**Kick-off: benchtop liquid particle counter with its own sampler**

Quality laboratories that release injectable medicines must count sub-visible particles by the light-obscuration method of USP <788>. They want one benchtop instrument that stirs a sample, draws it and counts it. We expect to build 400 a year.

**Sampling**
- Each 5 mL portion is drawn without a pause, at 10 to 60 mL/min.
- It counts particles from 2 to 400 µm.
- Samples are water, saline and isopropanol.
- Upright containers weigh up to 2 kg and measure up to 120 mm across and 135 mm tall. In those up to 110 mm tall, the inlet must reach the floor.
- It must drive the loose magnetic stir bars that laboratories already own, at up to 500 rpm.
- Whatever enters the container must carry 0.6 kg of later accessories.

**Safety**
- Nothing powered may press down on a hand or a vial with more than 25 N.
- One stop control cuts the power of every motion except stirring.
- A 50 mL spill must not reach live parts.

**Bench and connections**
- It stands on 400 mm of bench width and 500 mm of depth, cables included, under a shelf at 600 mm.
- One person carries it: 13 kg at most.
- Supply is an external 24 V adapter with a 5.5 mm barrel plug; the instrument draws 75 W at most.
- It has USB to the laboratory's computer and a drain for 1/8 inch tube.

**Cost and shop**
- Parts and assembly should stay under €3,000 each. Tooling is capped at €150,000, spread over five years' output.
- We are a small laboratory-instrument maker. Two fitters assemble with hand tools. We have no optical alignment bench and will not buy one.

**Design reasoning**

**What the sample asks for**

The liquid sets the layout. Large particles settle, so the path from container to light beam must be short and free of loops. A sensor fixed in the housing would be easy to wire, but half a metre of tube with a 1.6 mm bore holds 1.0 mL and sags as the inlet moves. So the sensor rides directly on the probe. Nearly all the liquid ahead of it is in the probe: 140 mm at 3.75 mm bore, or 1.5 mL.

Something must then move vertically. Raising the container would mean lifting 2 kg of open liquid and its stirrer. Lowering probe and sensor moves about 1.3 kg, so the sensor goes on a lift that runs in a tower. The probe stands 79 mm from the tower wall, against the 60 mm radius of the widest container.

**A lift that cannot press hard**

A belt would let the probe fall when the stop key cuts the power. A Tr8x2 screw locks itself. Its motor keeps 0.06 N m at 900 rpm, and at 35% efficiency that gives 2π × 0.06 × 0.35 / 0.002 = 66 N upward at 30 mm/s. Lift and accessories need 19 N.

The same screw could push down far too hard, so the carriage only rests on its nut. The nut sits in a window that is open below. When the probe lands, the nut runs on alone and the probe presses with the lift's own weight: 13 N, or 19 N with accessories. A Hall switch loses the nut's magnet after 4 to 5 mm and ends the move. A broken switch lead does the same.

A floor under the nut would pass the motor's 66 N on to the probe, and more at a slower speed, as soon as that switch stuck. Without a floor the nut runs out of the window after 36 mm and then only turns with its screw, so the probe still presses with 13 to 19 N. The controller also ends every downward move 7 mm past the deck: at 160 mm with this probe, and further down by the difference in length with a shorter one. With the dock home, only a stuck switch lets a move get that far, and the lift then refuses to go down until the switch is repaired.

A 12 mm profile rail guides the carriage. The weight hangs on the nut, 140 mm to the side of the probe axis and 68 mm behind it, or 156 mm in all. There 19 N makes 3.0 N m, or about 65 N at each end of a 45 mm runner. The arm is milled from 6061. Its 8 mm blade passes through an 11 mm slot in the tower.

**The sensing slit**

A bonded glass cuvette would fix the slit for good and could not be opened. I clamp a black PTFE shim between two sapphire windows instead. A slit 1 mm wide, cut in 0.5 mm film, lets 400 µm particles through. Two disc springs press the stack with 600 N, about 10 MPa on the shim, and follow it as it creeps.

A cylinder lens draws the laser into a sheet 20 µm thick. A 10 µm particle then shades 79 µm² of 20,000 µm², or 0.4%. A 2 µm particle shades only 0.016%, so the sensor board and the pulse stage have a quiet 5 V supply of their own.

With no alignment bench, the laser floats 0.5 mm each way between two rings of three set screws. The fitter sets it on the live signal with the front cover off.

**Drawing and discharging**

A peristaltic pump pulsates. A syringe downstream of the cell draws smoothly, and nothing it sheds is counted on the way in. A 5 mL syringe could not take the portion plus 1.5 mL of purge, so it is a 10 mL one: 14.6 mm bore, 60 mm stroke. At 60 mL/min the plunger runs at 6 mm/s; the drive reaches 10.

The plunger needs about 70 N. A motor straight on the screw would give half the force for the same motor torque. Through a 2:1 belt, 0.12 N m gives 2π × 0.24 × 0.35 / 0.002 = 264 N, of which bush friction leaves about 166 N at the syringe. The axis is rated at 150 N.

The pump's limit is 175 N, and in an open well the plunger could press on a finger with all of it, where 25 N is allowed. So a clear PET plate, 4 mm thick, guards the window. The valve's screws reach 0.7 mm out of the window, so the guard stands on four posts, at most 4.1 mm clear of the tower. Four screws hold it. As only a key opens it, it needs no switch; the syringe is changed with the power off.

Two check valves would need no motor, but the syringe could then never push liquid back through the cell. A PTFE taper plug in a PPSU body turns between inlet and drain. It needs 0.23 N m and its geared stepper gives 0.5. A 55 N spring holds it seated, so the plug is also the relief valve: 55 N over 51 mm² lifts at 10.8 bar.

**Stirring under an unbroken deck**

Two magnets turn 4.3 mm below the container, under a closed ABS deck, so no shaft seal is needed. The deck belongs to a dock that slides out for cleaning. It runs in acetal rails and a magnet holds it home. A floating connector feeds it, live only while the dock is in.

**Where spills go**

A coated steel pan under the dock drips into a gutter in the lower housing, with three 6 mm drains. A foam hood covers the connector. The syringe well has its own sump and a hose straight down through the floor. The lift's slot starts 43 mm above the housing's deck.

**Housing, structure and tooling money**

Moulded bosses would creep under the drives. An aluminium frame of 3 mm sheet on a 2.5 mm steel floor plate carries pump and lift instead.

The tooling cap buys moulds only where shape and looks need them: upper housing, lower housing, bezel, dock shell and well liner, all ABS. A separate tower would add a mould and a leaking joint on the deck, so tower and deck are one piece. It is about 408 mm tall above the seam. At 1° of draft each wall would lean 7.1 mm; at 0.55° it leans 3.9 mm. Slides form window and slot.

Apart from the plate that embosses the key film, everything else avoids dedicated forming tools. Sheet parts are laser-cut and bent with an inside radius equal to their thickness. Drive blocks are milled from 6061 with their bearing seats bored from one face. The wetted metal parts that we make ourselves are 316. Motors, rail, lead screws, bearings, syringe and connectors are bought.

**Leads and tubes**

Inside the housing, 24 V leads have one connector series and 5 V leads another, so a 5 V lead cannot be plugged into 24 V. Sample tube and touch-switch lead hang in a loop between two hangers, one on the frame and one on the carriage. The sensor's 0.9 m cable loops freely outside to the rear panel.

**Assembly and service**

Lift and pump are built on the bench, each on its own plate, and screwed to the frame. The liner follows. Both tubes are laid into open notches in its rim with their nuts on, and the upper housing keeps them there. Arm, valve, syringe, sensor and probe go on from outside, so they come off without opening the housing. The guard follows the syringe.

**Check against the brief**

- Portion and flow: met; 10.0 mL a stroke and 10 to 100 mL/min.
- Particles: 400 µm ones pass the 0.5 mm slit. Heavy ones are missed at 10 mL/min: the sample climbs the probe at 15 mm/s, or 30 on its axis, and a 400 µm glass sphere sinks at about 55 mm/s (step 4). Counting from 2 to 400 µm by the USP method is to be tested.
- Samples: to be tested; seals, PPSU valve body and ABS well need a long soak in isopropanol.
- Containers: sizes met. Clearance is 153 mm, and the free probe below its nut is 121 mm for the 110 mm containers. Reaching the floor is missed with a stir bar in: probe and magnets share one axis, so the inlet lands on the bar (step 2). The 2 kg load on the ribbed deck is to be tested.
- Stirring: the motor reaches 600 rpm; the hold on each laboratory's bars is to be tested.
- Accessories of 0.6 kg: met, 66 N against 19 N.
- Downward force: met. The lift keeps to 19 N even if the touch switch sticks, because the nut then runs out of its window. The plunger's 175 N stay behind the guard.
- Stop: met. The key clears a latch that cuts the stepper supply; the stirrer runs on.
- Spill of 50 mL: missed at the lift's slot (step 1); the rest is to be tested.
- Bench space: width and height met with the dock home, at about 344 mm and, over the sample tube, 515 mm. Taking the dock out needs some 165 mm more at the side. Depth is about 410 mm with the lift up; how far the cable loop bulges with the lift down is to be tested.
- Mass: about 11.6 kg by estimate, to be weighed.
- Power: met; 1.5 A for the steppers, 0.3 A for the dock and about 0.35 A for the electronics make 2.15 A, or 52 W.
- Connections: met at the rear panel, with a 5.5 mm jack, USB-B and a union for 1/8 inch tube.
- Cost: not costed, neither the €3,000 nor the €150,000 of tooling; both need quotes before release. Five moulds only, bought drives and a sensor set on its own signal serve it.
- Hand tools: not shown. Clinch nuts and bushes need a press, probe collar and front cap a weld; who does that work has to be settled.

Known weak spots: the slot has no seal, so a splash from the side can enter. Drains and hose empty onto the bench, where a leak is seen but must be wiped up. The PTFE shim creeps, and the springs follow it only so far: they are pressed 0.4 mm in all, so the force left after long creep must be measured. The thumb screw on the plunger sees about 200 MPa at the pump's limit of 175 N, and annealed 303 may yield from 190 MPa (step 5). If the touch switch sticks while something blocks the probe, the nut leaves the carriage. The carriage can then drop up to 36 mm when the probe comes free, and a fitter has to open the housing to set the nut back. A hand can also lift the carriage off its nut, since only its weight holds it down. Let go, it falls as far as it was lifted, at worst about 150 mm, so the manual must say that the arm is raised by its keys alone. Words stop neither fall (step 3).

**Next steps**

The model below has none of these changes yet, and all hold up its release:

1. Close the slot round the arm's blade, and round the sample tube just above it, with rubber lips, then test the spill. Their drag must stay well below the lift's 13 N, or the carriage will hang clear of its nut.
2. Set the stirrer's axis to one side of the probe's. How far has to be worked out from the longest bar and the narrowest container; if no one distance suits both, the stirrer must be able to shift under the deck.
3. Give the carriage a damper that brakes a fall, yet together with the lips of step 1 drags well below 13 N at 30 mm/s.
4. Narrow the probe's bore to about 1.8 mm, which gives 65 mm/s at 10 mL/min.
5. Make the plunger's thumb screw of A4-80 stainless steel, which yields at 600 MPa.

design.py (build123d, millimetres) builds the pieces and their assembly, and ends with product, the parts list, where each made piece names the folder of its shop programs. Its other words: bodies: what moves as one, the first standing still; joins: how the copies of a body hold; joints: a tree, each at 0 in the pose drawn; after: joints that move first; holds_by: the pair that keeps a setting, or hand, or load; stops: copies that meet at the end of a range; couples: gears, screws, belts and cables; springs: their two ends; cables: drawn only; order: each copy with the way it comes from, and how far; show: about six seconds of the product at work; comes_out: pulls right out; in_place: wound, tied or threaded where it sits; carries: the load of its use; yearly: how many are made in a year; spec: the ratings, loads, sizes and flows of such a product; drives: what moves each axis; tools: tool points with their payload; unit: two parts of one bought reducer or screw. Part 1 of 5:

FILE: design.py
"""+x runs from the keypad to the rear; the dock is on the -y side."""
from functools import cache
from math import asin, cos, degrees, radians, sin, tan

from build123d import *


UP, DOWN, REAR, FRONT, LEFT, RIGHT = (0, 0, 1), (0, 0, -1), (1, 0, 0), (-1, 0, 0), (0, 1, 0), (0, -1, 0)
BOTH = (-1, 1)
PITCH = {2.5: 0.45, 3: 0.5, 4: 0.7, 6: 1}
CLEARANCE = {2.5: 2.9, 3: 3.4, 4: 4.5}
COUNTERBORE = {2.5: 5, 3: 6, 4: 8}
CLINCH_HOLE = {3: 4.2, 4: 5.4}  # for self-clinching nuts and standoffs
LEAD_IN = 0.5
PORT_D, PORT_PITCH, PORT_CORE, PORT_RUN_OUT, PORT_NOSE = 6.35, 0.907, 5.5, 1.5, 2.2  # 1/4-28 UNF flat-bottom port
TUBE_D = 3.2  # 1/8 inch PFA tube

# Housing
FOOT_D, FOOT_H = 20, 5
BASE_FRONT, BASE_REAR, BASE_HALF = 33, 338, 169.5
SEAM_Z, DECK_Z, TOP_Z = 74, 108, 482
SHOULDER_R, BELLY_R = 20, 15
UPPER_WALL, LOWER_WALL = 4, 3.5
DRAFT, LOWER_DRAFT, ROOT_R = 1, 2, 1
TOWER_DRAFT = 0.55  # the tower's walls stand all but upright
TOWER_FRONT, TOWER_REAR, TOWER_Y, TOWER_HALF, TOWER_R, TOWER_BLEND = 43, 319, 76, 75, 20, 4
LAP_IN, LAP_H, LAP_PLAY = 2, 2.8, 0.6  # lap joint at the seam
WINDOW_W, WINDOW_H, WINDOW_Z, WINDOW_R = 75, 265, 289, 10
SLOT_X, SLOT_W, SLOT_BOTTOM, SLOT_TOP = 248.5, 11, 151, 448
SLOT_LIP, SLOT_RELIEF_W = 1.8, 20  # the wall is relieved behind the slot
TIE_Z, TIE_SPAN, TIE_HOLE = 447, 29, 4.2
BAY_HALF, BAY_INNER, BAY_SILL = 113, -8, 34
PILLARS = [(x, y) for x in (52, 316) for y in (-140, 153)]
PILLAR_D, PILLAR_BORE, PILLAR_HEAD = 13, 8.5, 3.5
FEET = [(x, y) for x in (62, 308) for y in (-120, 120)]
REAR_NOTCH_Y, REAR_NOTCH_W, REAR_NOTCH_Z = 75, 114, 32
GUTTER_T, GUTTER_H, DRAIN_D, DRAINS = 1.8, 7, 6, [(x, -147) for x in (95, 185, 275)]  # under the open edge of the bay's pan
HOSE_AT, HOSE_BORE, HOSE_D, HOSE_L = (57, 92), 8, 11, 145  # it drains the syringe well straight down through the floor

# Bezel and keypad; u runs to the operator's right and v up the sloped band
BEZEL_HALF, BEZEL_BOTTOM, BEZEL_TOP, BEZEL_DRAFT, BEZEL_EDGE, BEZEL_CREASE = 170.5, 4.5, 109, 3, 5, 15
BEZEL_WALL = 3
SHELF_END, SHELF_T, SHELF_GAP = 40, 1.6, 2  # a shelf laps under the deck, and leads what enters the joint off to both sides of the panel board
TAPE_W, FOAM_T = 6, 3  # closed-cell foam, squeezed by a third
BAND_X, BAND_Z, BAND_TILT = 8.2, 57, 12
BROW_V, BROW_TILT, BROW_SAG = 22.5, 27, 3.4
CHIN_V, CHIN_TILT, CHIN_SAG = -20.5, 0, 1.8
PAD_HALF, PAD_WAIST, PAD_END, PAD_R = 143, 16, 24, 9
FILM_T, BACKING_T = 0.254, 0.75  # film of 0.010 inch, the thinnest that the shop embosses
PAD_T = FILM_T + BACKING_T
CLUSTER_V, DIAMOND_U, ARROW_U, ARROW_GAP, SPEED_U, STOP_U = -3.5, 113.5, 98.5, 5.5, 22, 44
KEY_W, ARROW_H, DIAMOND_H, STOP_AF, KEY_PROUD = 12, 10.5, 22, 13, 0.5
KEY_FLANK, DISPLAY_LAP = 0.4, 1.5
# The film hangs free over one wide room for each group of keys, so that over gap and travel it adds 1.6 N to the switch's 2.6 N, and 2.7 N beside the display.
KEY_ROOMS, KEY_ROOM_R = [(-106, -1.8, 38, 30), (-27, 0, 20, 25), (37, 0, 40, 25), (106, -1.8, 38, 30)], 6  # u, v, width and height
DISPLAY_W, DISPLAY_H = 29, 13
PANEL_L, PANEL_W, PANEL_PILOT = 276, 42, (2.3, 7.2)
SWITCH_H, SWITCH_BODY, SWITCH_STEM, SWITCH_TRAVEL, STEM_GAP = 10.5, 3.6, 3.5, 0.25, 0.1  # tactile switch 6 x 6 x 10.5, just clear of its key
PANEL_DEPTH = SWITCH_H + STEM_GAP + FILM_T - KEY_PROUD
PANEL_SCREWS = [(u, CLUSTER_V) for u in (-131, -66, 66, 131)] + [(0, 15)]
ROCKER_Z, ROCKER_X, ROCKER_WELL, ROCKER_HOLE = 21, 10, (26, 16.5), (19.2, 12.9)
BEZEL_BOSSES = [(y, z) for y in (-108, 108) for z in (27, 88)]

# Chassis
FLOOR_Z, FLOOR_T, FLOOR_X, FLOOR_Y = 12, 2.5, (40, 326), (-130, 143)
FLOOR_TOP = FLOOR_Z + FLOOR_T
TAB_X, TAB_W, TAB_TOP = FLOOR_X[0] - 2 * FLOOR_T, 30, 96
FRAME_T, FRAME_FRONT, FRAME_REAR, FRAME_LEFT, FRAME_TOP = 3, 82, 288, 134, 455
FRAME_FRONT_EDGE, FRAME_REAR_EDGE, FRAME_FOOT, FRAME_FOOT_Y = 12, 14, 26, (36, 120)
FRAME_FEET = [(x, y) for x in (FRAME_FRONT + 18, FRAME_REAR - 18) for y in (46, 110)]
CABLE_WAY, CABLE_WAY_Z, TUBE_LANE, GROMMET_HOLE = (76, 50, 10), 62, 21, 6.4
PAN_Z, PAN_T, PAN_HALF, PAN_OUTER, PAN_INNER, PAN_TOP = 30, 1.5, 117, -156, -6.5, 73.5
PAN_POSTS = [(x, y) for x in (-103, 103) for y in (-118, -30)]
REAR_PANEL_X, REAR_PANEL_T, REAR_PANEL_W, REAR_PANEL_TOP, SOCKET_Z = 331.5, 2, 124, 80, 53
REAR_PANEL_FEET = [(311, y) for y in (24, 52, 78, 102)]
SOCKETS = {"Power jack": (29, 8), "USB socket": (51, 18), "Service socket": (76, 8), "Sensor inlet": (98, 12), "Drain union": (120, 10)}  # y and thread
BOARD_T = 1.6
MAIN_X, MAIN_Z, MAIN_W, MAIN_H, MAIN_POST = 216, 264, 104, 150, 10
MAIN_HOLES = [(a * (MAIN_W / 2 - 5), b * (MAIN_H / 2 - 5)) for a in BOTH for b in BOTH]
HEADER_H = 10  # a JST header with its plug in
# A lead fits only headers with its own voltages: series XH carries 24 V, series PH 5 V. Series and poles
HEADER_KINDS = {"Power header": ("XH", 2), "Four-pole header": ("XH", 4), "Dock header": ("XH", 5), "Three-pole header": ("PH", 3), "USB header": ("PH", 4),
                "Five-pole header": ("PH", 5), "Panel header": ("PH", 6), "Sensor header": ("PH", 7)}
MAIN_HEADERS = {"valve motor": (-39, 58, "Four-pole header"), "valve encoder": (-22, 58, "Five-pole header"), "lift home": (-4, 58, "Three-pole header"),
                "lift touch": (-34, 68, "Three-pole header"), "pump motor": (-22, 0.5, "Four-pole header"), "pump encoder": (-22, -13, "Five-pole header"),
                "pump home": (-39, -30, "Three-pole header"), "dock": (-37, -45, "Dock header"), "lift motor": (-14, -45, "Four-pole header"),
                "panel": (-35, -61, "Panel header"), "power": (-17, -61, "Power header"), "service": (2, -61, "Three-pole header"),
                "sensor": (19, 68, "Sensor header"), "usb": (35, -61, "USB header")}  # x and y
DOCK_HEADERS, PANEL_HEADER = {"bay": (0, 11, "Dock header"), "stirrer": (0, -11, "Four-pole header")}, (-80, 12, "Panel header")

# Dock, about the target's centre
TARGET_X, TARGET_Y = 185, -78
DOCK_Z, DOCK_TOP, DOCK_HALF, DOCK_OUT, DOCK_IN, DOCK_R, DOCK_EDGE = 35, 112, 108.5, -95, 68, 24, 3.5
DOCK_WALL, DOCK_RIB_T, DOCK_RIB_H = 3, 1.5, 15
TARGET_RINGS, TARGET_CROSS, TARGET_LINE, TARGET_DEPTH = (12, 44, 72, 100), 108, 1.5, 0.4
GRIP_W, GRIP_H, GRIP_R, GRIP_DEPTH = 98, 12, 4, 24
CLAMP_INSERTS = [(x, -32) for x in (-84, 84)]
CLAMP_DIMPLES = [(x, 59) for x in (-91, 91)]
FIELD_W, FIELD_H, FIELD_DEPTH = 192, 124, 0.2  # the shallow field round the target
GUIDE_Z, GUIDE_Y, GUIDE_L, GUIDE_H, GUIDE_T, GUIDE_SEAT, GUIDE_SPAN = 52, -12, 140, 10, 5, 107.5, 90
RAIL_L, RAIL_H, RAIL_T, RAIL_GROOVE, RAIL_PLAY, RAIL_SPAN = 130, 22, 7.6, 3.6, 0.3, 100
GUIDE_RAMP, RAIL_RAMP, RAIL_FLARE = (12, 4), (9, 3), 2  # lead-ins, long and deep, which centre a dock that starts up to 4 aside
TRAY_Z, TRAY_T, TRAY_HALF, TRAY_IN, TRAY_TOP = 36, 1.5, 105, 63.5, 65
DSUB_SPAN, DSUB_FLANGE_T, DSUB_BACK, DSUB_Z, CATCH_X = 25, 0.8, 8, 50, 28  # D-sub 9 and a magnet catch
PLUG_WALL, PLUG_WAY_PLAY = (-19, CATCH_X + 8), 1.5  # the tray's leg that carries both
GASKET_WEB, GASKET_T, GASKET_FOOT = 6, 6, 42  # a hood of soft foam over plug and catch, which the dock squeezes by a third with 7 N
STIR_SPAN, STIR_FLANGE_Z, STIR_SHAFT = 54, 94, 4
CARRIER_D, CARRIER_T, CARRIER_HUB, CARRIER_HUB_H, MAGNET_SPAN, MAGNET_D, MAGNET_H = 40, 6.5, 12, 6, 26, 10, 4
DOCK_BOARD_AT, DOCK_BOARD_W, DOCK_BOARD_H, DOCK_POST = (-62, 20), 46, 36, 8
DOCK_BOARD_HOLES = [(a * (DOCK_BOARD_W / 2 - 4), b * (DOCK_BOARD_H / 2 - 4)) for a in BOTH for b in BOTH]

# Parts that lift and pump share
NEMA_SIDE, NEMA_HOLES, NEMA_PILOT, NEMA_SHAFT, NEMA_SHAFT_L, NEMA_L, NEMA_TAPPED = 42.3, 31, 22, 5, 24, 48, 4.5  # NEMA 17
NEMA_SPOTS = [(a * NEMA_HOLES / 2, b * NEMA_HOLES / 2) for a in BOTH for b in BOTH]
SCREW_D, SCREW_LEAD, NUT_BODY, NUT_FLANGE, NUT_FLANGE_T, NUT_SPAN = 8, 2, 10.2, 22, 3.5, 16  # Tr8x2
JOURNAL, BEARING_D, BEARING_W, BEARING_RELIEF = 6, 19, 6, 14  # bearing 626
BEARING_SEAT = BEARING_D + 0.02  # a slip fit, bonded with retaining compound: the outer rings stand still, and only the inner ones are pressed
PLATE_T, SEAT_DEPTH, SEAT_PLAY, HEAD_SUNK, HEADROOM = 8, 1, 0.05, 4.2, 6
FLOAT_PLAY = 0.4  # the upper bearing blocks shift in their seats to take out the screws' end float
OPTO_SPAN, OPTO_REACH = 19, 7
FLAG_T, FLAG_H, FLAG_L, FLAG_VANE, FLAG_HOLES = 1, 10, 20, 12, (-8, -15)

# Lift, about its screw
LIFT_X, LIFT_Y = 253, 62
COLUMN_X, COLUMN_Y, COLUMN_Z = FRAME_REAR - FRAME_T - PLATE_T - LIFT_X, (-48, 30), (100, 457)
COLUMN_SCREWS = [(y, z) for y in (-14, 14) for z in (130, 420)]
LIFT_BLOCK_T, LIFT_FOOT_Z, LIFT_HEAD_Z, LIFT_BLOCK_SCREWS = 12, 146, 441, (-38, 13)
BRACKET_Z, BRACKET_T, BRACKET_SCREWS, COUPLING_Z, COUPLING_L = 104, 10, (-8, 8), 117, 25
LIFT_RAIL_Y, LIFT_RAIL_Z, LIFT_RAIL_L, LIFT_RAIL_W, LIFT_RAIL_PITCH, RUNNER_H, RUNNER_HOLES = -32, 162, 275, 12, 25, 13, 20  # MGN12H
RAIL_SCREWS_Z = [LIFT_RAIL_Z + LIFT_RAIL_PITCH * (k + 0.5) for k in range(0, 11, 2)]
LIFT_DATUM, DOWEL_D, DOWEL_L, DOWEL_PROUD = 22, 5, 10, 2.5  # the rail and the three blocks lie sideways against dowels in the column
SLED_H, SLED_X, SLED_Y, SLED_BORE_DEPTH = 46, (-13, COLUMN_X - RUNNER_H), (-52, 17), 15
# The carriage only rests on its nut, which floats in a window that is open below. A probe that meets something presses with the lift's weight of 13 N, and the nut runs on alone.
LIFT_NUT_X, LIFT_NUT_W, LIFT_NUT_H, LIFT_NUT_TOP, NUT_FLOAT, LIFT_GIVE, NUT_WINDOW_R = (-12, 10), 20, 16, 13, 0.8, 24, 3.2
TOUCH_Z, TOUCH_T, TOUCH_SCREWS, TOUCH_MAGNET = 3, 3, (-22, -15), (4, 2)  # a Hall switch loses the nut's magnet after 4 to 5 of the give
HANGER_W, HANGER_H, HANGER_REACH, HANGER_SPAN, HANGER_OUT = 24, 20, 22, 12, 15  # they hold tube and lead at both ends of the loop
HANGER_SCREW_SPAN, HANGER_SCREW_Z, FRAME_HANGER_Z = 9, 14, 368
LIFT_HANGER_AT, FRAME_HANGER_Y = (-39, -HANGER_SCREW_Z), TUBE_LANE + HANGER_SPAN / 2
SLED_Z = LIFT_HEAD_Z - HEADROOM - SLED_H / 2
DOWEL_SEAT = DOWEL_D - 0.02
RUNNER_SPOTS = [(LIFT_RAIL_Y + a * RUNNER_HOLES / 2, b * RUNNER_HOLES / 2) for a in BOTH for b in BOTH]
LIFT_OPTO_Y, BUFFER_AT = -28, (2, -24)

# Arm and holder
ARM_T, ARM_ROOT, ARM_INNER, ARM_OUTER, ARM_END, ARM_SCREWS = 8, 12, -1, -8, 256, 17
FORK_CHEEK, FORK_Y, FORK_CAP_T, FORK_CAP_SCREW_Y, FORK_SCREW_Y, FORK_SCREWS = 8, -22, 9, -18, -12.5, 15
HOLDER_T, HOLDER_R, HOLDER_DROP, HOLDER_SIDE = 13, 22, 26, 22
EAR_REACH, EAR_TOP, EAR_BOTTOM, SLIT_W, SLIT_Z, PINCH_Y = 35, 4, -9, 1.5, -1.5, -29
KNOB_D, KNOB_H, KNOB_NECK = 12, 9, 1.5
GUIDE_WIRE, GUIDE_WIRE_AT, GUIDE_WIRE_SUNK = 2.5, (-8, -4.5), 8
GUIDE_WIRE_PATH = [(17, 50, 20), (10, 165, 7.5), (16, 0, 0)]  # straight, then the bend's angle and radius

# Sensor, about its cell
SENSOR_Z, BOTTLE_CLEARANCE = 413, 153
CELL_L, CELL_W, CELL_H, PORT_PLATE_T = 21, 38, 24, 7
PORT_SCREWS = [(a * 5.5, b * 14.5) for a in BOTH for b in BOTH]
# The two windows are the walls of the sensing slit, which is cut in an opaque shim between them.
CHANNEL_D, FEED_D, FEED_Z, BEAM_D = 1.2, 1, 3.7, 3
SENSING_W, SHIM_T, SHIM_L, SHIM_W, SHIM_X, SHIM_SUNK = 1, 0.5, 11.6, 6.8, -1.8, 0.25
PANE_D, PANE_T, BACK_PANE_D, BACK_PANE_T, DETECTOR_PILOT = 12.7, 2, 5, 1, (8, 5)
# Two disc springs in series press ring and front window onto the shim with 600 N, or 10 MPa, and follow it as it creeps. The window lifts at 47 bar.
DISC_D, DISC_BORE, DISC_T, DISC_FREE, DISC_FITTED = 12.5, 6.2, 0.7, 1, 0.8  # DIN 2093 A12.5
PANE_SEAL, PANE_RING_T, PANE_GLAND = (10, 1.5), 2.5, 2  # a second seal: the ring's chamfer squeezes the O-ring 20% into the corner of window and bore
GLAND_D, GLAND_DEPTH, STUB_DEPTH = 9.1, 2.4, 4  # O-ring 2-010, squeezed 22% round the stub
GLAND_THREAD, GLAND_RELIEF, WELD_ROOM = 12, 10.6, 0.8  # M12x1; the nut bears on the collar outside its weld
STUB_BORE, STUB_RELIEF = 6.55, 0.3  # for 1/4 inch tube to ASTM A269, up to 6.48; the tube's end stays clear of the floor
COLLAR_D, COLLAR_T = 10.8, 1.5  # it seats on the cell round the gland's mouth of 9.7: 71 MPa with the nut at 3 N m
MOUNT_T, MOUNT_SPAN, MOUNT_BODY, MOUNT_BORE, WIREWAY, WIREWAY_D = 8, 25, 18, 4, (9.5, 7.5), 4
LASER_D, LASER_L, LASER_FLAT, FOCUS_RING_D, FOCUS_RING_L, DIODE_D, DIODE_L = 12, 30, 5.5, 10, 6, 8.2, 4.5
# With the front cover off, the laser is set on the live signal: two rings of three set screws shift and tilt it, and its focus ring turns in an open window.
LASER_BARREL, LASER_MOUNT_L, LASER_FLOAT, LASER_Z, FOCUS_WINDOW_Y = 19, 64, 0.5, 37, -2
LASER_SCREWS = [(angle, z) for z in (47, 60) for angle in (0, 120, 240)]  # from the flat
# f = 40 draws the 5 x 2 beam into a sheet 20 um thick, which once centred is even within 10% through the slit and across it.
LENS_L, LENS_H, LENS_T, LENS_R = 10, 6, 4, 20.4
FRONT_TUBE_D, FRONT_TUBE_L, FRONT_CAP_T, REAR_TUBE_D, REAR_TUBE_L, REAR_CAP_T = 36, 87, 4, 38, 91, 5
FRONT_BORE, REAR_BORE, REAR_SEAT, REAR_SEAT_L, SLEEVE_THREAD, CAP_SPIGOT, SOCKET_HOLE = 32, 34, 35, 9, 33, 3, 13
SENSOR_BOARD_D, SHORT_POST, LONG_POST, SPACER_TAPPED = 33, 15, 60, 10
SENSOR_PLUGS = {"cable": (-12, 0), "laser": WIREWAY, "photodiode": (0, 0.5)}  # JST ZH
PROBE_D, PROBE_WALL, PROBE_L, PROBE_LEAD = 6.35, 1.3, 140, 0.4
HEX_AF, PROBE_NUT_H, ADAPTER_H, UNION_THREAD, UNION_L, UNION_NUT_AF, UNION_NUT_H = 14, 7, 9, 7.94, 10, 11, 12.5
HEX_NECK, UNION_CROWN = (12, 2.5), 3  # the round parts of the fittings, beside their hexagons
UNION_PITCH, UNION_NECK, UNION_SOCKET, FERRULE_MOUTH, FERRULE_ANGLE = 1.27, (6.2, 2), 6, 5, 20  # 1/8 inch two-ferrule union: 5/16-20 and a cone of 40 degrees
HOLDER_X = TARGET_X + CELL_L / 2
FORK_X = (HOLDER_X - FORK_CHEEK - SLOT_X, HOLDER_X + HOLDER_T + FORK_CHEEK - SLOT_X)
FORK_CAP_SCREWS = [(FORK_X[0] + FORK_CHEEK / 2, FORK_CAP_SCREW_Y), (FORK_X[1] - FORK_CHEEK / 2, FORK_CAP_SCREW_Y)]

# Syringe pump, about its screw
PUMP_X, PLUNGER_STROKE = 106, 60
PUMP_FACE = FRAME_FRONT - PLATE_T
PUMP_PLATE_W, PUMP_PLATE_Z, PUMP_SCREWS = 82, (158, 420), [(y, z) for y in (-35, 35) for z in (168, 410)]
PUMP_HALF, PUMP_BLOCK_T, PUMP_FOOT_Z, PUMP_HEAD_Z, PUMP_BLOCK_SCREWS = 26, 10, 181, 304, (-8, 8)
ROD_D, ROD_SPOTS, ROD_SUNK, BUSH_D, BUSH_L = 8, [(-10, -17), (-10, 17)], 6, 12, 12  # a bush at each end of the carriage
YOKE_X, YOKE_H = (-21, 14), 38
YOKE_Z = PUMP_HEAD_Z - HEADROOM - YOKE_H
BELT_CENTRES, BELT_W, MOTOR_TEETH, SCREW_TEETH, PULLEY_Z, MOTOR_SHELF = 49.6, 6, 20, 40, 315.5, 6  # GT2, 160 long
SYRINGE_X, VALVE_Z, PIN_Z, PIN_D, EYE_L, THUMB_D, THUMB_H = 55, 378, 268, 8, 7, 8, 6
PIN_THREAD, PIN_NECK, PIN_STUD, PIN_COLLAR_D, PIN_COLLAR_L = 6, 4.7, 8.5, 11, 5
DRIVE_SLOT_W, DRIVE_SLOT_Z = 12, (199, 290)
VALVE_D, VALVE_FRONT, VALVE_SPAN, VALVE_PORT_ANGLE = 30, 46.5, 23, 30
VALVE_SEAT, PORT_FLOOR, PASSAGE_D = 2, 8, 1.6
PLUG_D, PLUG_TAPER, PLUG_LAND, PLUG_TAKE_UP = 7, 10, 3, 0.8  # a taper plug, PLUG_D at the ports, which seats for PLUG_LAND on both sides of them
VALVE_BORE, PLUG_HEAD, PLUG_HEAD_Z, PLUG_BOSS, PLUG_BOSS_L, PLUG_HOLLOW = 17, 16.8, (11.3, 15.7), 12.6, 5.5, 7
STEM_SEAL, STEM_GROOVE, WEEP_ANGLE = (14, 1.5), (14.5, 2), -135  # O-ring squeezed 17%; what passes the taper comes out into the liner
CIRCLIP_Z, CIRCLIP_T, CIRCLIP_BORE, CIRCLIP_GROOVE, WASHER_T, WASHER_BORE = 2, 1, 14.5, 17.8, 0.8, 13  # groove to DIN 472 for a 17 bore; the ring has no lugs, so the hub passes it
HUB_D, HUB_Z, HUB_SCREW_Z = 12, (0.5, 5.3), 2.9
LUGS, LUG_TOP, LUG_PLAY, LUG_LEAD = {1: 3, -1: 4.5}, 10.8, 0.1, 1  # side and width: they fit the plug one way round only
# Relief: a groove in the seat leads the syringe's pressure under the plug's tip. The seat opens at 55 N over its 51 mm2, or 10.8 bar, and passes the pump's flow at 13 bar.
RELIEF_D, RELIEF_R = 2, 2.6
SPRING_D, SPRING_WIRE, SPRING_COILS, SPRING_FREE = 16.4, 1.6, 2, 14.7  # 55 N as fitted
SPRING_L = PLUG_HEAD_Z[0] - WASHER_T - CIRCLIP_Z
VALVE_L = PUMP_FACE + VALVE_SEAT - VALVE_FRONT
GEAR_PILOT, GEAR_HOLES, GEAR_SHAFT, GEAR_SHAFT_L = 16, 15.6, 6, 16
GEAR_L, VALVE_MOTOR_L, VALVE_ENCODER_L = 30, 51, 11
GEAR_SPOTS = [(a * GEAR_HOLES / 2, b * GEAR_HOLES / 2) for a in BOTH for b in BOTH]
SYRINGE_TOP, SYRINGE_CAP_D, SYRINGE_CAP_H, BARREL_D, BARREL_BORE, BARREL_L = 362.8, 20, 7, 18, 14.6, 81
LINER_T, LINER_LAP, LINER_TUBE_Z = 2, 1, 404  # the liner stands behind the tower's wall, LINER_LAP wider than the window all round
LINER_SUMP, LINER_GAP, NOTCH_W = 4, 3, 3.6  # its floor lies that much lower again; the cover passes its rim, and keeps the tubes in their notches
LIP_T, LIP_DROP, LIP_HORN = 1, 0.5, 5  # the lip closes the sump just under the sill
SPIGOT_BORE, SPIGOT_FLANGE, SPIGOT_FLANGE_T, SPIGOT_L, SPIGOT_SHANK = 5.5, 12, 2, 16, 8.3  # the shank stretches the hose by 4%
LINER_W, LINER_H, LINER_R = WINDOW_W + 2 * (LINER_LAP + LINER_T), WINDOW_H + 2 * (LINER_LAP + LINER_T) + LINER_SUMP, WINDOW_R + LINER_LAP + LINER_T
LINER_SCREWS = [(y, z) for y in (-28, 28) for z in (167, 411)]
GUARD_T, GUARD_LAP, GUARD_POST_L, GUARD_POSTS = 4, 8, 30, [(y, z) for y in (-28, 28) for z in (200, 390)]  # the guard stands upright in front of the window, clear of valve and syringe

BAND = Plane((BAND_X, 0, BAND_Z), x_dir=RIGHT, z_dir=(-cos(radians(BAND_TILT)), 0, sin(radians(BAND_TILT))))
KEYS = {"flush key": ("diamond", -DIAMOND_U, CLUSTER_V, 0), "syringe up key": ("arrow", -ARROW_U, CLUSTER_V + ARROW_GAP, 0), "syringe down key": ("arrow", -ARROW_U, CLUSTER_V - ARROW_GAP, 180),
        "slower key": ("arrow", -SPEED_U, 0, 90), "faster key": ("arrow", SPEED_U, 0, -90), "stop key": ("stop", STOP_U, 0, 0),
        "lift up key": ("arrow", ARROW_U, CLUSTER_V + ARROW_GAP, 0), "lift down key": ("arrow", ARROW_U, CLUSTER_V - ARROW_GAP, 180),
        "position key": ("diamond", DIAMOND_U, CLUSTER_V, 0)}  # shape, u, v and turn
KEY_SPOTS = [(u, v) for _, u, v, _ in KEYS.values()]


# ---------------------------------------------------------------- features that many pieces use

def slope(angle):
    return tan(radians(angle))


def seat(spot, way):
    """A place at spot whose z axis points along way; on an upright face its y axis points up."""
    return Plane(spot, x_dir=REAR if abs(way[2]) > 0.5 else (-way[1], way[0], 0), z_dir=way).location


def port_way(angle):
    """In a round piece's own axes, in which y is up: the way out of a hole that lies angle from the top."""
    return sin(radians(angle)), cos(radians(angle)), 0


def radial(angle, r, z):
    return Vector(port_way(angle)) * r + Vector(0, 0, z)


def block(xs, ys, zs, mode=Mode.ADD):
    with Locations([(min(xs), min(ys), min(zs))]):
        Box(abs(xs[1] - xs[0]), abs(ys[1] - ys[0]), abs(zs[1] - zs[0]), align=Align.MIN, mode=mode)


def about(width, middle=0):
    return middle - width / 2, middle + width / 2


def post(spots, way, d, length, draft=0, mode=Mode.ADD):
    """Round posts that start at spots and run along way, narrowing by draft."""
    with Locations([seat(spot, way) for spot in spots]):
        if draft:
            Cone(d / 2, d / 2 - length * slope(draft), length, align=(Align.CENTER, Align.CENTER, Align.MIN), mode=mode)
        else:
            Cylinder(d / 2, length, align=(Align.CENTER, Align.CENTER, Align.MIN), mode=mode)


def blend_roots(spots, way, d, beyond):
    """Rounds bosses of diameter d into the wall that they meet, beyond that far along way from spots."""
    def on_root(point):
        offsets = [point - Vector(spot) for spot in spots]
        return any(o.dot(Vector(way)) > beyond and -0.25 < o.cross(Vector(way)).length - d / 2 < 1.5 for o in offsets)
    fillet([edge for edge in edges() if all(on_root(edge @ t) for t in (0, 0.4, 1))], ROOT_R)


def revolved(outline, mode=Mode.ADD):
    """Turns an outline of (diameter, z) about the z axis."""
    with BuildSketch(Plane.XZ) as half:
        Polygon(*[(d / 2, z) for d, z in outline], align=None)
    revolve(half.sketch, Axis.Z, mode=mode)


def holes(spots, way, steps, lead=0, point=False):
    """Stepped holes, (diameter, depth) from the mouth down, in a face that looks along way."""
    outline, top = [(0, 0), (steps[0][0] + 2 * lead, 0)], lead
    for d, depth in steps:
        outline += [(d, -top), (d, -depth)]
        top = depth
    outline.append((0, -top - point * steps[-1][0] / 2 / slope(59)))
    with BuildPart(mode=Mode.PRIVATE) as cutter:
        revolved(list(dict.fromkeys(outline)))
    with Locations([seat(spot, way) for spot in spots]):
        add(cutter.part, mode=Mode.SUBTRACT)


def tapped(spots, way, d, depth):
    """Blind threads, drilled four pitches deeper."""
    holes(spots, way, [(d, depth), (d - PITCH[d], depth + 4 * PITCH[d])], point=True)


def through(spots, way, d, depth):
    holes(spots, way, [(d, depth)])


def countersunk(spots, way, d, depth):
    holes(spots, way, [(CLEARANCE[d], depth)], lead=(2.24 * d - CLEARANCE[d]) / 2)


def counterbored(spots, way, d, head, depth):
    holes(spots, way, [(COUNTERBORE[d], head), (CLEARANCE[d], depth)])


def bearing_seat(z, way, depth):
    holes([(0, 0, z)], way, [(BEARING_SEAT, BEARING_W), (BEARING_RELIEF, depth)], lead=LEAD_IN)


def flange(start, end, up, height, t):
    """Folds a leg up from the sheet's edge, start to end on its underside, with the sheet on the left. Inside radius t."""
    along = (Vector(end) - Vector(start)).normalized()
    with BuildSketch(Plane(start, x_dir=along.cross(Vector(up)), z_dir=-along)) as leg:
        with Locations((0, 2 * t)):
            Circle(2 * t)
            Circle(t, mode=Mode.SUBTRACT)
        Rectangle(2 * t, 2 * t, align=Align.MIN, mode=Mode.INTERSECT)
        with Locations((t, 2 * t)):
            Rectangle(t, height - 2 * t, align=Align.MIN)
    extrude(leg.sketch, (Vector(end) - Vector(start)).length, dir=along)


def window(spot, way, w, h, r, depth, draft=0, mode=Mode.SUBTRACT):
    """A rounded opening, w across and h high, in a face that looks along way."""
    with BuildSketch(Plane(seat(spot, way))) as opening:
        if 2 * r < min(w, h):
            RectangleRounded(w, h, r)
        else:
            SlotOverall(max(w, h), min(w, h), rotation=90 * (h > w))
    extrude(opening.sketch, -depth, taper=draft, mode=mode)


def dee(spot, way, w, h, depth, mode=Mode.ADD):
    """The outline of a D-sub, w over its wide side, from a face that looks along way."""
    with BuildSketch(Plane(seat(spot, way))) as shell:
        Trapezoid(w + 1, h, 80, rotation=180)
        fillet(shell.vertices(), 2.5)
    extrude(shell.sketch, -depth, mode=mode)


def hexagon(af, z, height):
    with BuildSketch(Plane.XY.offset(z)) as six:
        RegularPolygon(af / 2, 6, major_radius=False)
    extrude(six.sketch, height)


def tapered(xs, ys, z, height, draft, mode=Mode.ADD):
    with BuildSketch(Plane.XY.offset(z)) as plan:
        with Locations((xs[0], ys[0])):
            Rectangle(xs[1] - xs[0], ys[1] - ys[0], align=Align.MIN)
    extrude(plan.sketch, height, taper=draft, mode=mode)


# ---------------------------------------------------------------- housing

@cache
def base_half(height, draft, edge_r, inset):
    """The base above or below the seam, running on past its open front."""
    with BuildPart() as half:
        tapered((0, BASE_REAR - inset), about(2 * (BASE_HALF - inset)), SEAM_Z, height - inset * (1 if height > 0 else -1), draft)
        off_seam = lambda e: abs(e.center().Z - SEAM_Z) > 1 and e.center().X > BASE_FRONT
        if edge_r == SHOULDER_R:
            fillet(half.edges().filter_by(off_seam), SHOULDER_R - inset)
        else:
            fillet(half.edges().filter_by(off_seam).filter_by(lambda e: e.length < abs(height) + 1), SHOULDER_R - inset)
            fillet(half.faces().sort_by(Axis.Z)[0].edges().filter_by(off_seam), edge_r - inset)
    return half.part


def seam_outline(inset):
    with BuildSketch(Plane.XY.offset(SEAM_Z)) as outline:
        Rectangle(BASE_REAR - inset, 2 * (BASE_HALF - inset), align=(Align.MIN, Align.CENTER))
        fillet(outline.vertices().group_by(Axis.X)[-1], SHOULDER_R - inset)
    return outline.sketch


def front_plane(side):
    """Where the upper (1) and lower (-1) housing end behind the bezel."""
    return Plane((BASE_FRONT, 0, SEAM_Z), z_dir=(1, 0, -side * slope(TOWER_DRAFT)))


def tower_lean(z):
    return (z - DECK_Z) * slope(TOWER_DRAFT)


@cache
def upper_body(inset=0):
    """Deck and tower as one solid, inset from the outside."""
    with BuildPart() as tower:
        wide = inset + tower_lean(SEAM_Z)
        tapered((TOWER_FRONT + wide, TOWER_REAR - wide), about(2 * (TOWER_HALF - wide), TOWER_Y), SEAM_Z, TOP_Z - SEAM_Z - inset, TOWER_DRAFT)
        fillet(tower.edges().filter_by(lambda e: e.center().Z > SEAM_Z + 1), TOWER_R - inset)
    with BuildPart() as body:
        add(base_half(DECK_Z - SEAM_Z, DRAFT, SHOULDER_R, inset))
        add(tower.part)
        fillet(new_edges(base_half(DECK_Z - SEAM_Z, DRAFT, SHOULDER_R, inset), tower.part, combined=body.part).filter_by(lambda e: e.center().Z > DECK_Z - 10), TOWER_BLEND + inset)
        half = BAY_HALF + (SEAM_Z - BAY_SILL) * slope(DRAFT) + inset
        tapered(about(2 * half, TARGET_X), (-2 * BASE_HALF, BAY_INNER + inset), SEAM_Z, 2 * (DECK_Z - SEAM_Z), -DRAFT, Mode.SUBTRACT)
        if not inset:
            split(bisect_by=front_plane(1))
    return body.part


def syringe_window():
    with BuildPart() as opening:
        window((TOWER_FRONT, TOWER_Y, WINDOW_Z), FRONT, WINDOW_W + 0.2, WINDOW_H + 0.2, WINDOW_R, 3 * UPPER_WALL, DRAFT, Mode.ADD)
    return opening.part


def lift_slot():
    """The slot, and the screw holes on both sides of its top."""
    side = TOWER_Y - TOWER_HALF
    with BuildPart() as opening:
        window((SLOT_X, side, (SLOT_TOP + SLOT_BOTTOM) / 2), RIGHT, SLOT_W, SLOT_TOP - SLOT_BOTTOM, SLOT_W / 2, 3 * UPPER_WALL, DRAFT, Mode.ADD)
        post([(x, side, TIE_Z) for x in about(TIE_SPAN, SLOT_X)], LEFT, TIE_HOLE, 3 * UPPER_WALL)
    return opening.part


@cache
def make_upper_housing():
    with BuildPart() as housing:
        add(upper_body())
        add(upper_body(UPPER_WALL), mode=Mode.SUBTRACT)
        extrude(seam_outline(LAP_IN - LAP_PLAY), LAP_H + LAP_PLAY, mode=Mode.SUBTRACT)
        with BuildPart() as bosses:  # for M4 inserts
            post([(x, y, SEAM_Z) for x, y in PILLARS], UP, 9, DECK_Z - SEAM_Z, -TOWER_DRAFT)
            add(upper_body(UPPER_WALL / 2), mode=Mode.INTERSECT)
            holes([(x, y, SEAM_Z) for x, y in PILLARS], DOWN, [(5, 9)])
            post([(x, y, SEAM_Z + 9) for x, y in PILLARS], UP, 4.6, 19, DRAFT, Mode.SUBTRACT)
        blend_roots([(x, y, SEAM_Z) for x, y in PILLARS], UP, 9, 16)
        lip = TOWER_Y - TOWER_HALF + tower_lean(SEAM_Z) + SLOT_LIP
        tapered(about(SLOT_RELIEF_W, SLOT_X), (lip, lip + 20), SEAM_Z, SLOT_TOP + 2 - SEAM_Z, TOWER_DRAFT, Mode.SUBTRACT)
        add([syringe_window(), lift_slot()], mode=Mode.SUBTRACT)
    return housing.part


@cache
def lower_body(inset=0):
    with BuildPart() as body:
        add(base_half(FOOT_H - SEAM_Z, LOWER_DRAFT, BELLY_R, inset))
        if not inset:
            split(bisect_by=front_plane(-1))
    return body.part


def lower_notches():
    """The mouth of the dock's bay, and the opening for the rear panel."""
    with BuildPart() as notches:
        tapered(about(2 * BAY_HALF, TARGET_X), (-BASE_HALF - 10, -BASE_HALF + 15), BAY_SILL, SEAM_Z, -DRAFT)
        tapered((BASE_REAR - 15, BASE_REAR + 10), about(REAR_NOTCH_W, REAR_NOTCH_Y), REAR_NOTCH_Z, SEAM_Z, -DRAFT)
    return notches.part


@cache
def make_lower_housing():
    floor = FOOT_H + LOWER_WALL
    with BuildPart() as housing:
        add(lower_body())
        with BuildPart():  # lip of the lap joint
            extrude(seam_outline(LAP_IN), LAP_H)
            extrude(seam_outline(LOWER_WALL - 0.2), LAP_H, mode=Mode.SUBTRACT)
            block((0, BASE_FRONT + 5), about(2 * BASE_HALF), (SEAM_Z, DECK_Z), Mode.SUBTRACT)
        add(lower_body(LOWER_WALL), mode=Mode.SUBTRACT)
        add(lower_notches(), mode=Mode.SUBTRACT)
        with BuildPart():  # screw pillars
            post([(x, y, SEAM_Z) for x, y in PILLARS], DOWN, PILLAR_D, SEAM_Z - FOOT_H, -DRAFT)
            add(lower_body(LOWER_WALL / 2), mode=Mode.INTERSECT)
        post([(x, y, SEAM_Z - PILLAR_HEAD) for x, y in PILLARS], DOWN, PILLAR_BORE, SEAM_Z, -DRAFT, Mode.SUBTRACT)
        post([(x, y, SEAM_Z) for x, y in PILLARS], DOWN, CLEARANCE[4], PILLAR_HEAD, -DRAFT, Mode.SUBTRACT)
        post([(x, y, floor) for x, y in FEET], UP, 10, FLOOR_Z - floor, DRAFT)  # seats of the floor plate
        post([(x, y, FLOOR_Z) for x, y in FEET], DOWN, CLEARANCE[4], FLOOR_Z, -DRAFT, Mode.SUBTRACT)
        blend_roots([(x, y, SEAM_Z) for x, y in PILLARS], DOWN, PILLAR_D, 54)
        blend_roots([(x, y, FLOOR_Z) for x, y in FEET], DOWN, 10, 3)
        for y in (-60, 0, 76):  # ribs under the floor plate
            tapered((FLOOR_X[0] + 10, FLOOR_X[1] - 20), about(2, y), floor, FLOOR_Z - floor, DRAFT)
        with BuildPart():  # a dam between the two pillars and on to the wall: spills from the bay leave by the drains
            (front, y), (rear, _) = [pillar for pillar in PILLARS if pillar[1] < 0]
            stem = PILLAR_D / 2 - 0.5
            tapered((front + stem, rear - stem), about(GUTTER_T + 0.4, y), FOOT_H, LOWER_WALL + GUTTER_H, DRAFT)
            for x in (front, rear):
                tapered(about(GUTTER_T + 0.4, x), (-BASE_HALF, y - stem), FOOT_H, LOWER_WALL + GUTTER_H, DRAFT)
            add(lower_body(LOWER_WALL / 2), mode=Mode.INTERSECT)
        post([(x, y, floor + 1) for x, y in DRAINS], DOWN, DRAIN_D, floor, -DRAFT, Mode.SUBTRACT)
        post([(*HOSE_AT, floor + 1)], DOWN, HOSE_D + 0.4, floor, -DRAFT, Mode.SUBTRACT)
    return housing.part


def facet(v, tilt, sag, side, inset):
    """Scoops the brow or the chin out of the bezel's face; its crease with the band is an arc."""
    normal = Vector(-cos(radians(tilt)), 0, sin(radians(tilt)))
    along = Vector(sin(radians(tilt)), 0, cos(radians(tilt)))
    reach = BEZEL_HALF + 5
    with BuildSketch(Plane(BAND.from_local_coords((0, v)) - normal * inset - along * side * 25, x_dir=LEFT, z_dir=along)) as scoop:
        with BuildLine():
            ThreePointArc((-reach, sag), (0, 0), (reach, sag))
            Polyline((reach, sag), (reach, 40), (-reach, 40), (-reach, sag))
        make_face()
    extrude(scoop.sketch, 90, dir=along * side, mode=Mode.SUBTRACT)


@cache
def bezel_body(inset=0):
    with BuildPart() as body:
        with BuildSketch(Plane(seat((BASE_FRONT, 0, (BEZEL_TOP + BEZEL_BOTTOM) / 2), REAR))) as rim:
            Rectangle(2 * (BEZEL_HALF - inset), BEZEL_TOP - BEZEL_BOTTOM - 2 * inset)
            fillet(rim.vertices().group_by(Axis.Y)[-1], SHOULDER_R + 1 - inset)
            fillet(rim.vertices().group_by(Axis.Y)[0], BELLY_R + 1 - inset)
        extrude(amount=-BASE_FRONT - 5, taper=BEZEL_DRAFT)
        split(bisect_by=BAND.offset(-inset), keep=Keep.BOTTOM)
        facet(BROW_V, BROW_TILT, BROW_SAG, 1, inset)
        facet(CHIN_V, CHIN_TILT, CHIN_SAG, -1, inset)
        if not inset:
            for shared_by, radius in ((2, BEZEL_CREASE), (1, BEZEL_EDGE)):
                creases = [e for f in body.faces() if f.normal_at().X < -0.7 for e in f.edges()]
                fillet([e for e in creases if creases.count(e) == shared_by], radius)
    return body.part


def pad_outline(grow=0):
    with BuildSketch() as pad:
        with BuildLine():
            a, waist, end = PAD_HALF + grow, PAD_WAIST + grow, PAD_END + grow
            for side in BOTH:
                ThreePointArc((-a, side * end), (0, side * waist), (a, side * end))
                Line((side * a, -end), (side * a, end))
        make_face()
        fillet(pad.vertices(), PAD_R + grow)
    return pad.sketch


def rocker_well():
    with BuildPart() as well:
        with BuildSketch(Plane(seat((0, 0, ROCKER_Z), REAR))):
            Rectangle(*ROCKER_WELL)
        extrude(amount=ROCKER_X, taper=DRAFT)
        fillet(well.edges().filter_by(lambda e: 1 < e.center().X < ROCKER_X - 1), 2)
    return well.part


PANEL_BOSSES = [BAND.from_local_coords((u, v, -PANEL_DEPTH)) + Vector(0, 0, 0.6) for u, v in PANEL_SCREWS]  # centred on the slanted threads


def boss_cores():
    """They hollow the roots of the panel board's bosses from under the keypad."""
    with BuildPart() as cores:
        post([boss - Vector(6.5, 0, 0) for boss in PANEL_BOSSES], FRONT, 4.4, PANEL_DEPTH / 2, -DRAFT)
    return cores.part


def under_deck(gap, t):
    """The section of a strip that runs gap under the deck, and on round both of its shoulders."""
    level = DECK_Z - SHOULDER_R
    span, r = 2 * (BASE_HALF - SHOULDER_R - (level - SEAM_Z) * slope(DRAFT)), SHOULDER_R - UPPER_WALL - gap
    with BuildSketch(Plane(seat((SHELF_END, 0, level), REAR))) as strip:
        SlotCenterToCenter(span, 2 * r)
        SlotCenterToCenter(span, 2 * (r - t), mode=Mode.SUBTRACT)
        with Locations((0, SHOULDER_R / 4)):
            Rectangle(2 * BASE_HALF, SHOULDER_R, align=(Align.CENTER, Align.MIN), mode=Mode.INTERSECT)
    return strip.sketch


def make_bezel_seal():
    """It sticks on the bezel's shelf, and the deck comes down on it."""
    with BuildPart() as tape:
        extrude(under_deck(SHELF_GAP - FOAM_T, FOAM_T), -TAPE_W)
    return tape.part


@cache
def make_bezel(drilled=True):
    with BuildPart() as bezel:
        add(bezel_body())
        add(bezel_body(BEZEL_WALL), mode=Mode.SUBTRACT)
        with BuildPart():  # bosses, shelf and the rocker's well
            extrude(under_deck(SHELF_GAP, SHELF_T), -SHELF_END / 2, taper=-TOWER_DRAFT)
            post([(TAB_X, y, z) for y, z in BEZEL_BOSSES], FRONT, 9, TAB_X, -TOWER_DRAFT)
            window((0, 0, ROCKER_Z), FRONT, ROCKER_WELL[0] + 4, ROCKER_WELL[1] + 4, 4, ROCKER_X + 2, DRAFT, Mode.ADD)
            with BuildPart():
                post([boss + Vector(2, 0, 0) for boss in PANEL_BOSSES], FRONT, 6.5, PANEL_DEPTH + 2, -DRAFT)
                split(bisect_by=BAND.offset(-PANEL_DEPTH), keep=Keep.TOP)
            with BuildPart(mode=Mode.INTERSECT):
                add(bezel_body(BEZEL_WALL - 1))
                block((BASE_FRONT, SHELF_END), about(2 * BEZEL_HALF), (0, BEZEL_TOP))
        blend_roots([(TAB_X, y, z) for y, z in BEZEL_BOSSES], FRONT, 9, 7)
        holes([(TAB_X, y, z) for y, z in BEZEL_BOSSES], REAR, [(5, 9)])
        for y, z in BEZEL_BOSSES:
            post([(TAB_X - 9, y, z)], FRONT, 4.6, 5 if z > BAND_Z else 19, TOWER_DRAFT, Mode.SUBTRACT)
        block((0, ROCKER_X + 3), about(ROCKER_HOLE[0]), about(ROCKER_HOLE[1], ROCKER_Z), Mode.SUBTRACT)
        add([rocker_well(), boss_cores()], mode=Mode.SUBTRACT)
        lift = PAD_T * slope(BAND_TILT)
        extrude(BAND.offset(-PAD_T) * pad_outline(0.15 + lift), 2 * PAD_T, dir=FRONT, mode=Mode.SUBTRACT)
        with BuildSketch(BAND.offset(-BEZEL_WALL - 0.5)) as ways:  # room for the keys and the display
            with Locations([(side * (DIAMOND_U + ARROW_U) / 2, CLUSTER_V + 0.3) for side in BOTH]):
                RectangleRounded(36, 29, 4)
            with Locations(((STOP_U - SPEED_U) / 2, 0)):
                RectangleRounded(STOP_U + SPEED_U + 22, 19, 3)
        extrude(ways.sketch, BEZEL_WALL + 1, dir=FRONT, mode=Mode.SUBTRACT)
        if drilled:
            holes([BAND.from_local_coords((u, v, -PANEL_DEPTH)) for u, v in PANEL_SCREWS], tuple(-BAND.z_dir), [PANEL_PILOT], point=True)
    return bezel.part

def key_outline(kind, grow=0):
    with BuildSketch() as key:
        if kind == "arrow":
            Polygon((-KEY_W / 2, -ARROW_H / 3), (KEY_W / 2, -ARROW_H / 3), (0, 2 * ARROW_H / 3), align=None)
        elif kind == "diamond":
            Polygon((-KEY_W / 2, 0), (0, -DIAMOND_H / 2), (KEY_W / 2, 0), (0, DIAMOND_H / 2), align=None)
        else:
            RegularPolygon(STOP_AF / 2, 8, major_radius=False, rotation=22.5)
        fillet(key.vertices(), 0.6)
        if grow:
            offset(amount=grow)
    return key.sketch


def pad_blank(thickness):
    with BuildSketch() as blank:
        add(pad_outline())
        RectangleRounded(DISPLAY_W, DISPLAY_H, 1, mode=Mode.SUBTRACT)
    extrude(blank.sketch, thickness)


def make_keypad():
    """The backing of the overlay, open under each group of keys."""
    with BuildPart() as pad:
        pad_blank(BACKING_T)
        for u, v, w, h in KEY_ROOMS:
            window((u, v, BACKING_T), UP, w, h, KEY_ROOM_R, BACKING_T)
    return pad.part


def pillows(z, inset=0, mode=Mode.ADD):
    """The embossed keys, from z up."""
    for kind, u, v, turn in KEYS.values():
        place = Plane(Pos(u, v, z) * Rot(0, 0, turn))
        loft([place * key_outline(kind, KEY_FLANK - inset), place.offset(KEY_PROUD) * key_outline(kind, -inset)], ruled=True, mode=mode)


@cache
def make_overlay():
    """One unbroken polyester film over all nine switches, bonded to its backing round the keys' rooms; z = 0 is its back."""
    with BuildPart() as film:
        pad_blank(FILM_T)
        pillows(FILM_T)
        pillows(0, FILM_T / 2, Mode.SUBTRACT)
    return film.part


def make_display_window():
    with BuildPart() as pane:
        with BuildSketch():
            RectangleRounded(DISPLAY_W + 2 * DISPLAY_LAP, DISPLAY_H + 2 * DISPLAY_LAP, 1)
        extrude(amount=1)
    return pane.part


LINER_DEPTH = PUMP_FACE - TOWER_FRONT - UPPER_WALL
LINER_RIM = Plane((0, 0, LINER_DEPTH - tower_lean(WINDOW_Z) - LINER_GAP), x_dir=(1, 0, 0), z_dir=(0, slope(TOWER_DRAFT), 1))
SUMP_Z = WINDOW_Z - (LINER_H + LINER_SUMP) / 2 + (HOSE_AT[0] - SPIGOT_FLANGE / 2 - PUMP_FACE + LINER_DEPTH) * slope(DRAFT)  # where the spigot's flange meets the floor
LINER_DRAIN = (TOWER_Y - HOSE_AT[1], SUMP_Z - WINDOW_Z, PUMP_FACE - HOSE_AT[0])


@cache
def liner_body(inset=0):
    """z = 0 is the back that lies on the pump; y is up, from the window's middle."""
    with BuildPart() as body:
        window((0, -LINER_SUMP / 2, LINER_DEPTH), UP, LINER_W - 2 * inset, LINER_H - 2 * inset, LINER_R - inset, LINER_DEPTH - inset, DRAFT, Mode.ADD)
        fillet(body.faces().sort_by(Axis.Z)[0].edges(), LINER_T + 1 - inset)
        if not inset:
            split(bisect_by=LINER_RIM, keep=Keep.BOTTOM)
    return body.part


def liner_notches():
    """They are open to the rim, so that both tubes are laid in with their nuts on."""
    with BuildPart() as notches:
        tapered(about(LINER_W + 2), about(NOTCH_W, LINER_TUBE_Z - WINDOW_Z), PUMP_FACE - SYRINGE_X - TUBE_D / 2 - 1, 2 * NOTCH_W, -5)
        fillet(notches.faces().sort_by(Axis.Z)[0].edges().filter_by(Axis.X), 1.5)
    return notches.part


@cache
def make_liner(drilled=True):
    with BuildPart() as liner:
        add(liner_body())
        add([liner_body(LINER_T), liner_notches()], mode=Mode.SUBTRACT)
        through([(0, VALVE_Z - WINDOW_Z, LINER_T)], UP, VALVE_D + 1, LINER_T)
        through([(y, z - WINDOW_Z, LINER_T) for y, z in LINER_SCREWS + GUARD_POSTS], UP, CLEARANCE[3], LINER_T)
        window((0, sum(DRIVE_SLOT_Z) / 2 - WINDOW_Z, LINER_T), UP, DRIVE_SLOT_W, DRIVE_SLOT_Z[1] - DRIVE_SLOT_Z[0], DRIVE_SLOT_W / 2, LINER_T)
        if drilled:
            through([LINER_DRAIN], RIGHT, HOSE_BORE, 2 * LINER_T)
    return liner.part


def lip_blank(thickness):
    """It covers the foot of the liner's rim, up to the window's sill and round its corners."""
    with BuildSketch() as blank:
        with Locations((0, -LINER_SUMP / 2)):
            RectangleRounded(LINER_W, LINER_H, LINER_R)
        RectangleRounded(WINDOW_W + 2 * LIP_DROP, WINDOW_H + 2 * LIP_DROP, WINDOW_R + LIP_DROP, mode=Mode.SUBTRACT)
        with Locations((0, LIP_HORN - WINDOW_H / 2)):
            Rectangle(LINER_W, LINER_H, align=(Align.CENTER, Align.MIN), mode=Mode.SUBTRACT)
    extrude(blank.sketch, thickness)


def make_liner_lip():
    with BuildPart() as lip:
        lip_blank(LIP_T)
    return lip.part


def make_syringe_guard():
    """z = 0 lies on its posts; y is up, from the window's middle."""
    with BuildPart() as guard:
        window((0, 0, GUARD_T), UP, WINDOW_W + 2 * GUARD_LAP, WINDOW_H + 2 * GUARD_LAP, WINDOW_R + GUARD_LAP, GUARD_T, mode=Mode.ADD)
        through([(y, z - WINDOW_Z, GUARD_T) for y, z in GUARD_POSTS], UP, CLEARANCE[3], GUARD_T)
    return guard.part


def make_liner_gasket():
    """It closes the gap between the lip and the tower's wall."""
    with BuildPart() as gasket:
        lip_blank(FOAM_T)
    return gasket.part


# ---------------------------------------------------------------- dock

@cache
def dock_body(inset=0):
    with BuildPart() as body:
        with BuildSketch(Plane.YZ) as flank:
            lean = (DOCK_TOP - inset - DOCK_Z) * slope(DRAFT)
            Polygon((DOCK_OUT + inset, DOCK_Z), (DOCK_IN - inset, DOCK_Z), (DOCK_IN - inset - lean, DOCK_TOP - inset), (DOCK_OUT + inset + lean, DOCK_TOP - inset), align=None)
            fillet(flank.vertices().group_by(Axis.Y)[-1].sort_by(Axis.X)[0], DOCK_R - inset)
        extrude(amount=DOCK_HALF, both=True)
        for side in BOTH:
            split(bisect_by=Plane((side * (DOCK_HALF - inset), 0, DOCK_Z), z_dir=(side, 0, slope(DRAFT))), keep=Keep.BOTTOM)
        if not inset:
            flanks = body.faces().filter_by(lambda f: abs(f.normal_at().X) > 0.9)
            rims = [e for f in flanks for e in f.edges()] + [body.faces().sort_by(Axis.Z)[-1].edges().sort_by(Axis.Y)[-1]]
            fillet([e for e in rims if e.center().Z > DOCK_Z + 1], DOCK_EDGE)
    return body.part


def dock_notches():
    with BuildPart() as notches:
        tapered(about(GRIP_W), (DOCK_OUT - 5, DOCK_OUT + DOCK_WALL + 2), DOCK_Z, GRIP_H, DRAFT)  # the finger recess
        fillet(notches.faces().sort_by(Axis.Z)[-1].edges().filter_by(Axis.Y), GRIP_R)
        tapered((PLUG_WALL[0] - PLUG_WAY_PLAY, PLUG_WALL[1] + PLUG_WAY_PLAY), (DOCK_IN - 8, DOCK_IN + 5), DOCK_Z, TRAY_TOP - DOCK_Z, DRAFT)  # way for plug and catch
    return notches.part


@cache
def make_dock_shell():
    roof = DOCK_TOP - DOCK_WALL
    with BuildPart() as shell:
        add(dock_body())
        add(dock_body(DOCK_WALL), mode=Mode.SUBTRACT)
        with BuildPart():  # cheeks of the finger recess, which run on as ribs under the deck
            for x in about(GRIP_W + 2):
                tapered(about(1.6, x), (DOCK_OUT, DOCK_OUT + GRIP_DEPTH - 1.5), DOCK_Z, DOCK_TOP - DOCK_Z, -TOWER_DRAFT)
                tapered(about(DOCK_RIB_T, x), (DOCK_OUT + GRIP_DEPTH / 2, DOCK_IN), roof - DOCK_RIB_H, DOCK_RIB_H + DOCK_WALL, -DRAFT)
            add(dock_body(DOCK_WALL / 2), mode=Mode.INTERSECT)
        add(dock_notches(), mode=Mode.SUBTRACT)
        post([(x, y, roof) for x, y in CLAMP_INSERTS], DOWN, 11, 10, DRAFT)
        blend_roots([(x, y, DOCK_Z) for x, y in CLAMP_INSERTS], UP, 11, roof - DOCK_Z - 1)
        holes([(x, y, DOCK_TOP) for x, y in CLAMP_INSERTS], UP, [(11, 0.8), (6, 10.5)])
        holes([(x, y, DOCK_TOP) for x, y in CLAMP_DIMPLES], UP, [(2, 1.2)])
        post([(x, 0, roof) for x in about(STIR_SPAN)], DOWN, 8, roof - STIR_FLANGE_Z, DRAFT)  # motor bosses
        blend_roots([(x, 0, DOCK_Z) for x in about(STIR_SPAN)], UP, 8, roof - DOCK_Z - 1)
        holes([(x, 0, STIR_FLANGE_Z) for x in about(STIR_SPAN)], DOWN, [(4, 6)])
        post([(x, 0, STIR_FLANGE_Z + 6) for x in about(STIR_SPAN)], UP, 3.7, roof - STIR_FLANGE_Z - 6, DRAFT, Mode.SUBTRACT)
        for side in BOTH:  # seats of the guides
            window((side * (DOCK_HALF + 1), GUIDE_Y, GUIDE_Z), (side, 0, 0), GUIDE_L + 0.4, GUIDE_H + 0.2, 1, DOCK_HALF + 1 - GUIDE_SEAT)
            through([(side * GUIDE_SEAT, y, GUIDE_Z) for y in about(GUIDE_SPAN, GUIDE_Y)], (side, 0, 0), CLEARANCE[3], DOCK_WALL)
        window((0, 0, DOCK_TOP), UP, FIELD_W, FIELD_H, 1, FIELD_DEPTH)
        with BuildSketch(Plane.XY.offset(DOCK_TOP)):  # the target, by which a container is centred
            for d in sorted(TARGET_RINGS, reverse=True):
                Circle((d + TARGET_LINE) / 2)
                Circle((d - TARGET_LINE) / 2, mode=Mode.SUBTRACT)
            Rectangle(TARGET_CROSS, TARGET_LINE)
            Rectangle(TARGET_LINE, TARGET_CROSS)
        extrude(amount=-FIELD_DEPTH - TARGET_DEPTH, mode=Mode.SUBTRACT)
    return shell.part


def dsub_cutout(spot, way, t):
    dee(spot, way, 20, 11.4, t, Mode.SUBTRACT)
    through([(spot[0] + x, *spot[1:]) for x in about(DSUB_SPAN)], way, 3.2, t)


def make_dock_tray():
    half, outer, inner, height = TRAY_HALF - 2 * TRAY_T, DOCK_OUT + GRIP_DEPTH + 2 * TRAY_T, TRAY_IN - 2 * TRAY_T, TRAY_TOP - TRAY_Z - 1
    with BuildPart() as tray:
        block((-half, half), (outer, inner), (TRAY_Z, TRAY_Z + TRAY_T))
        flange((half, outer + 2, TRAY_Z), (half, inner - 6, TRAY_Z), UP, height, TRAY_T)
        flange((-half, inner - 6, TRAY_Z), (-half, outer + 2, TRAY_Z), UP, height, TRAY_T)
        flange((-GRIP_W / 2, outer, TRAY_Z), (GRIP_W / 2, outer, TRAY_Z), UP, height, TRAY_T)
        flange((PLUG_WALL[1], inner, TRAY_Z), (PLUG_WALL[0], inner, TRAY_Z), UP, height, TRAY_T)
        for side in BOTH:
            through([(side * TRAY_HALF, y, GUIDE_Z) for y in about(GUIDE_SPAN, GUIDE_Y)], (side, 0, 0), CLINCH_HOLE[3], TRAY_T)
        dsub_cutout((0, TRAY_IN, DSUB_Z), LEFT, TRAY_T)
        through([(DOCK_BOARD_AT[0] + x, DOCK_BOARD_AT[1] + y, TRAY_Z) for x, y in DOCK_BOARD_HOLES], DOWN, CLINCH_HOLE[3], TRAY_T)
    return tray.part


def ramp_ends(length, top, ramp):
    """Slopes both ends of a bar that lies along x down from its top."""
    for side in BOTH:
        split(bisect_by=Plane((side * (length / 2 - ramp[0]), 0, top), z_dir=(side * ramp[1], 0, ramp[0])), keep=Keep.BOTTOM)
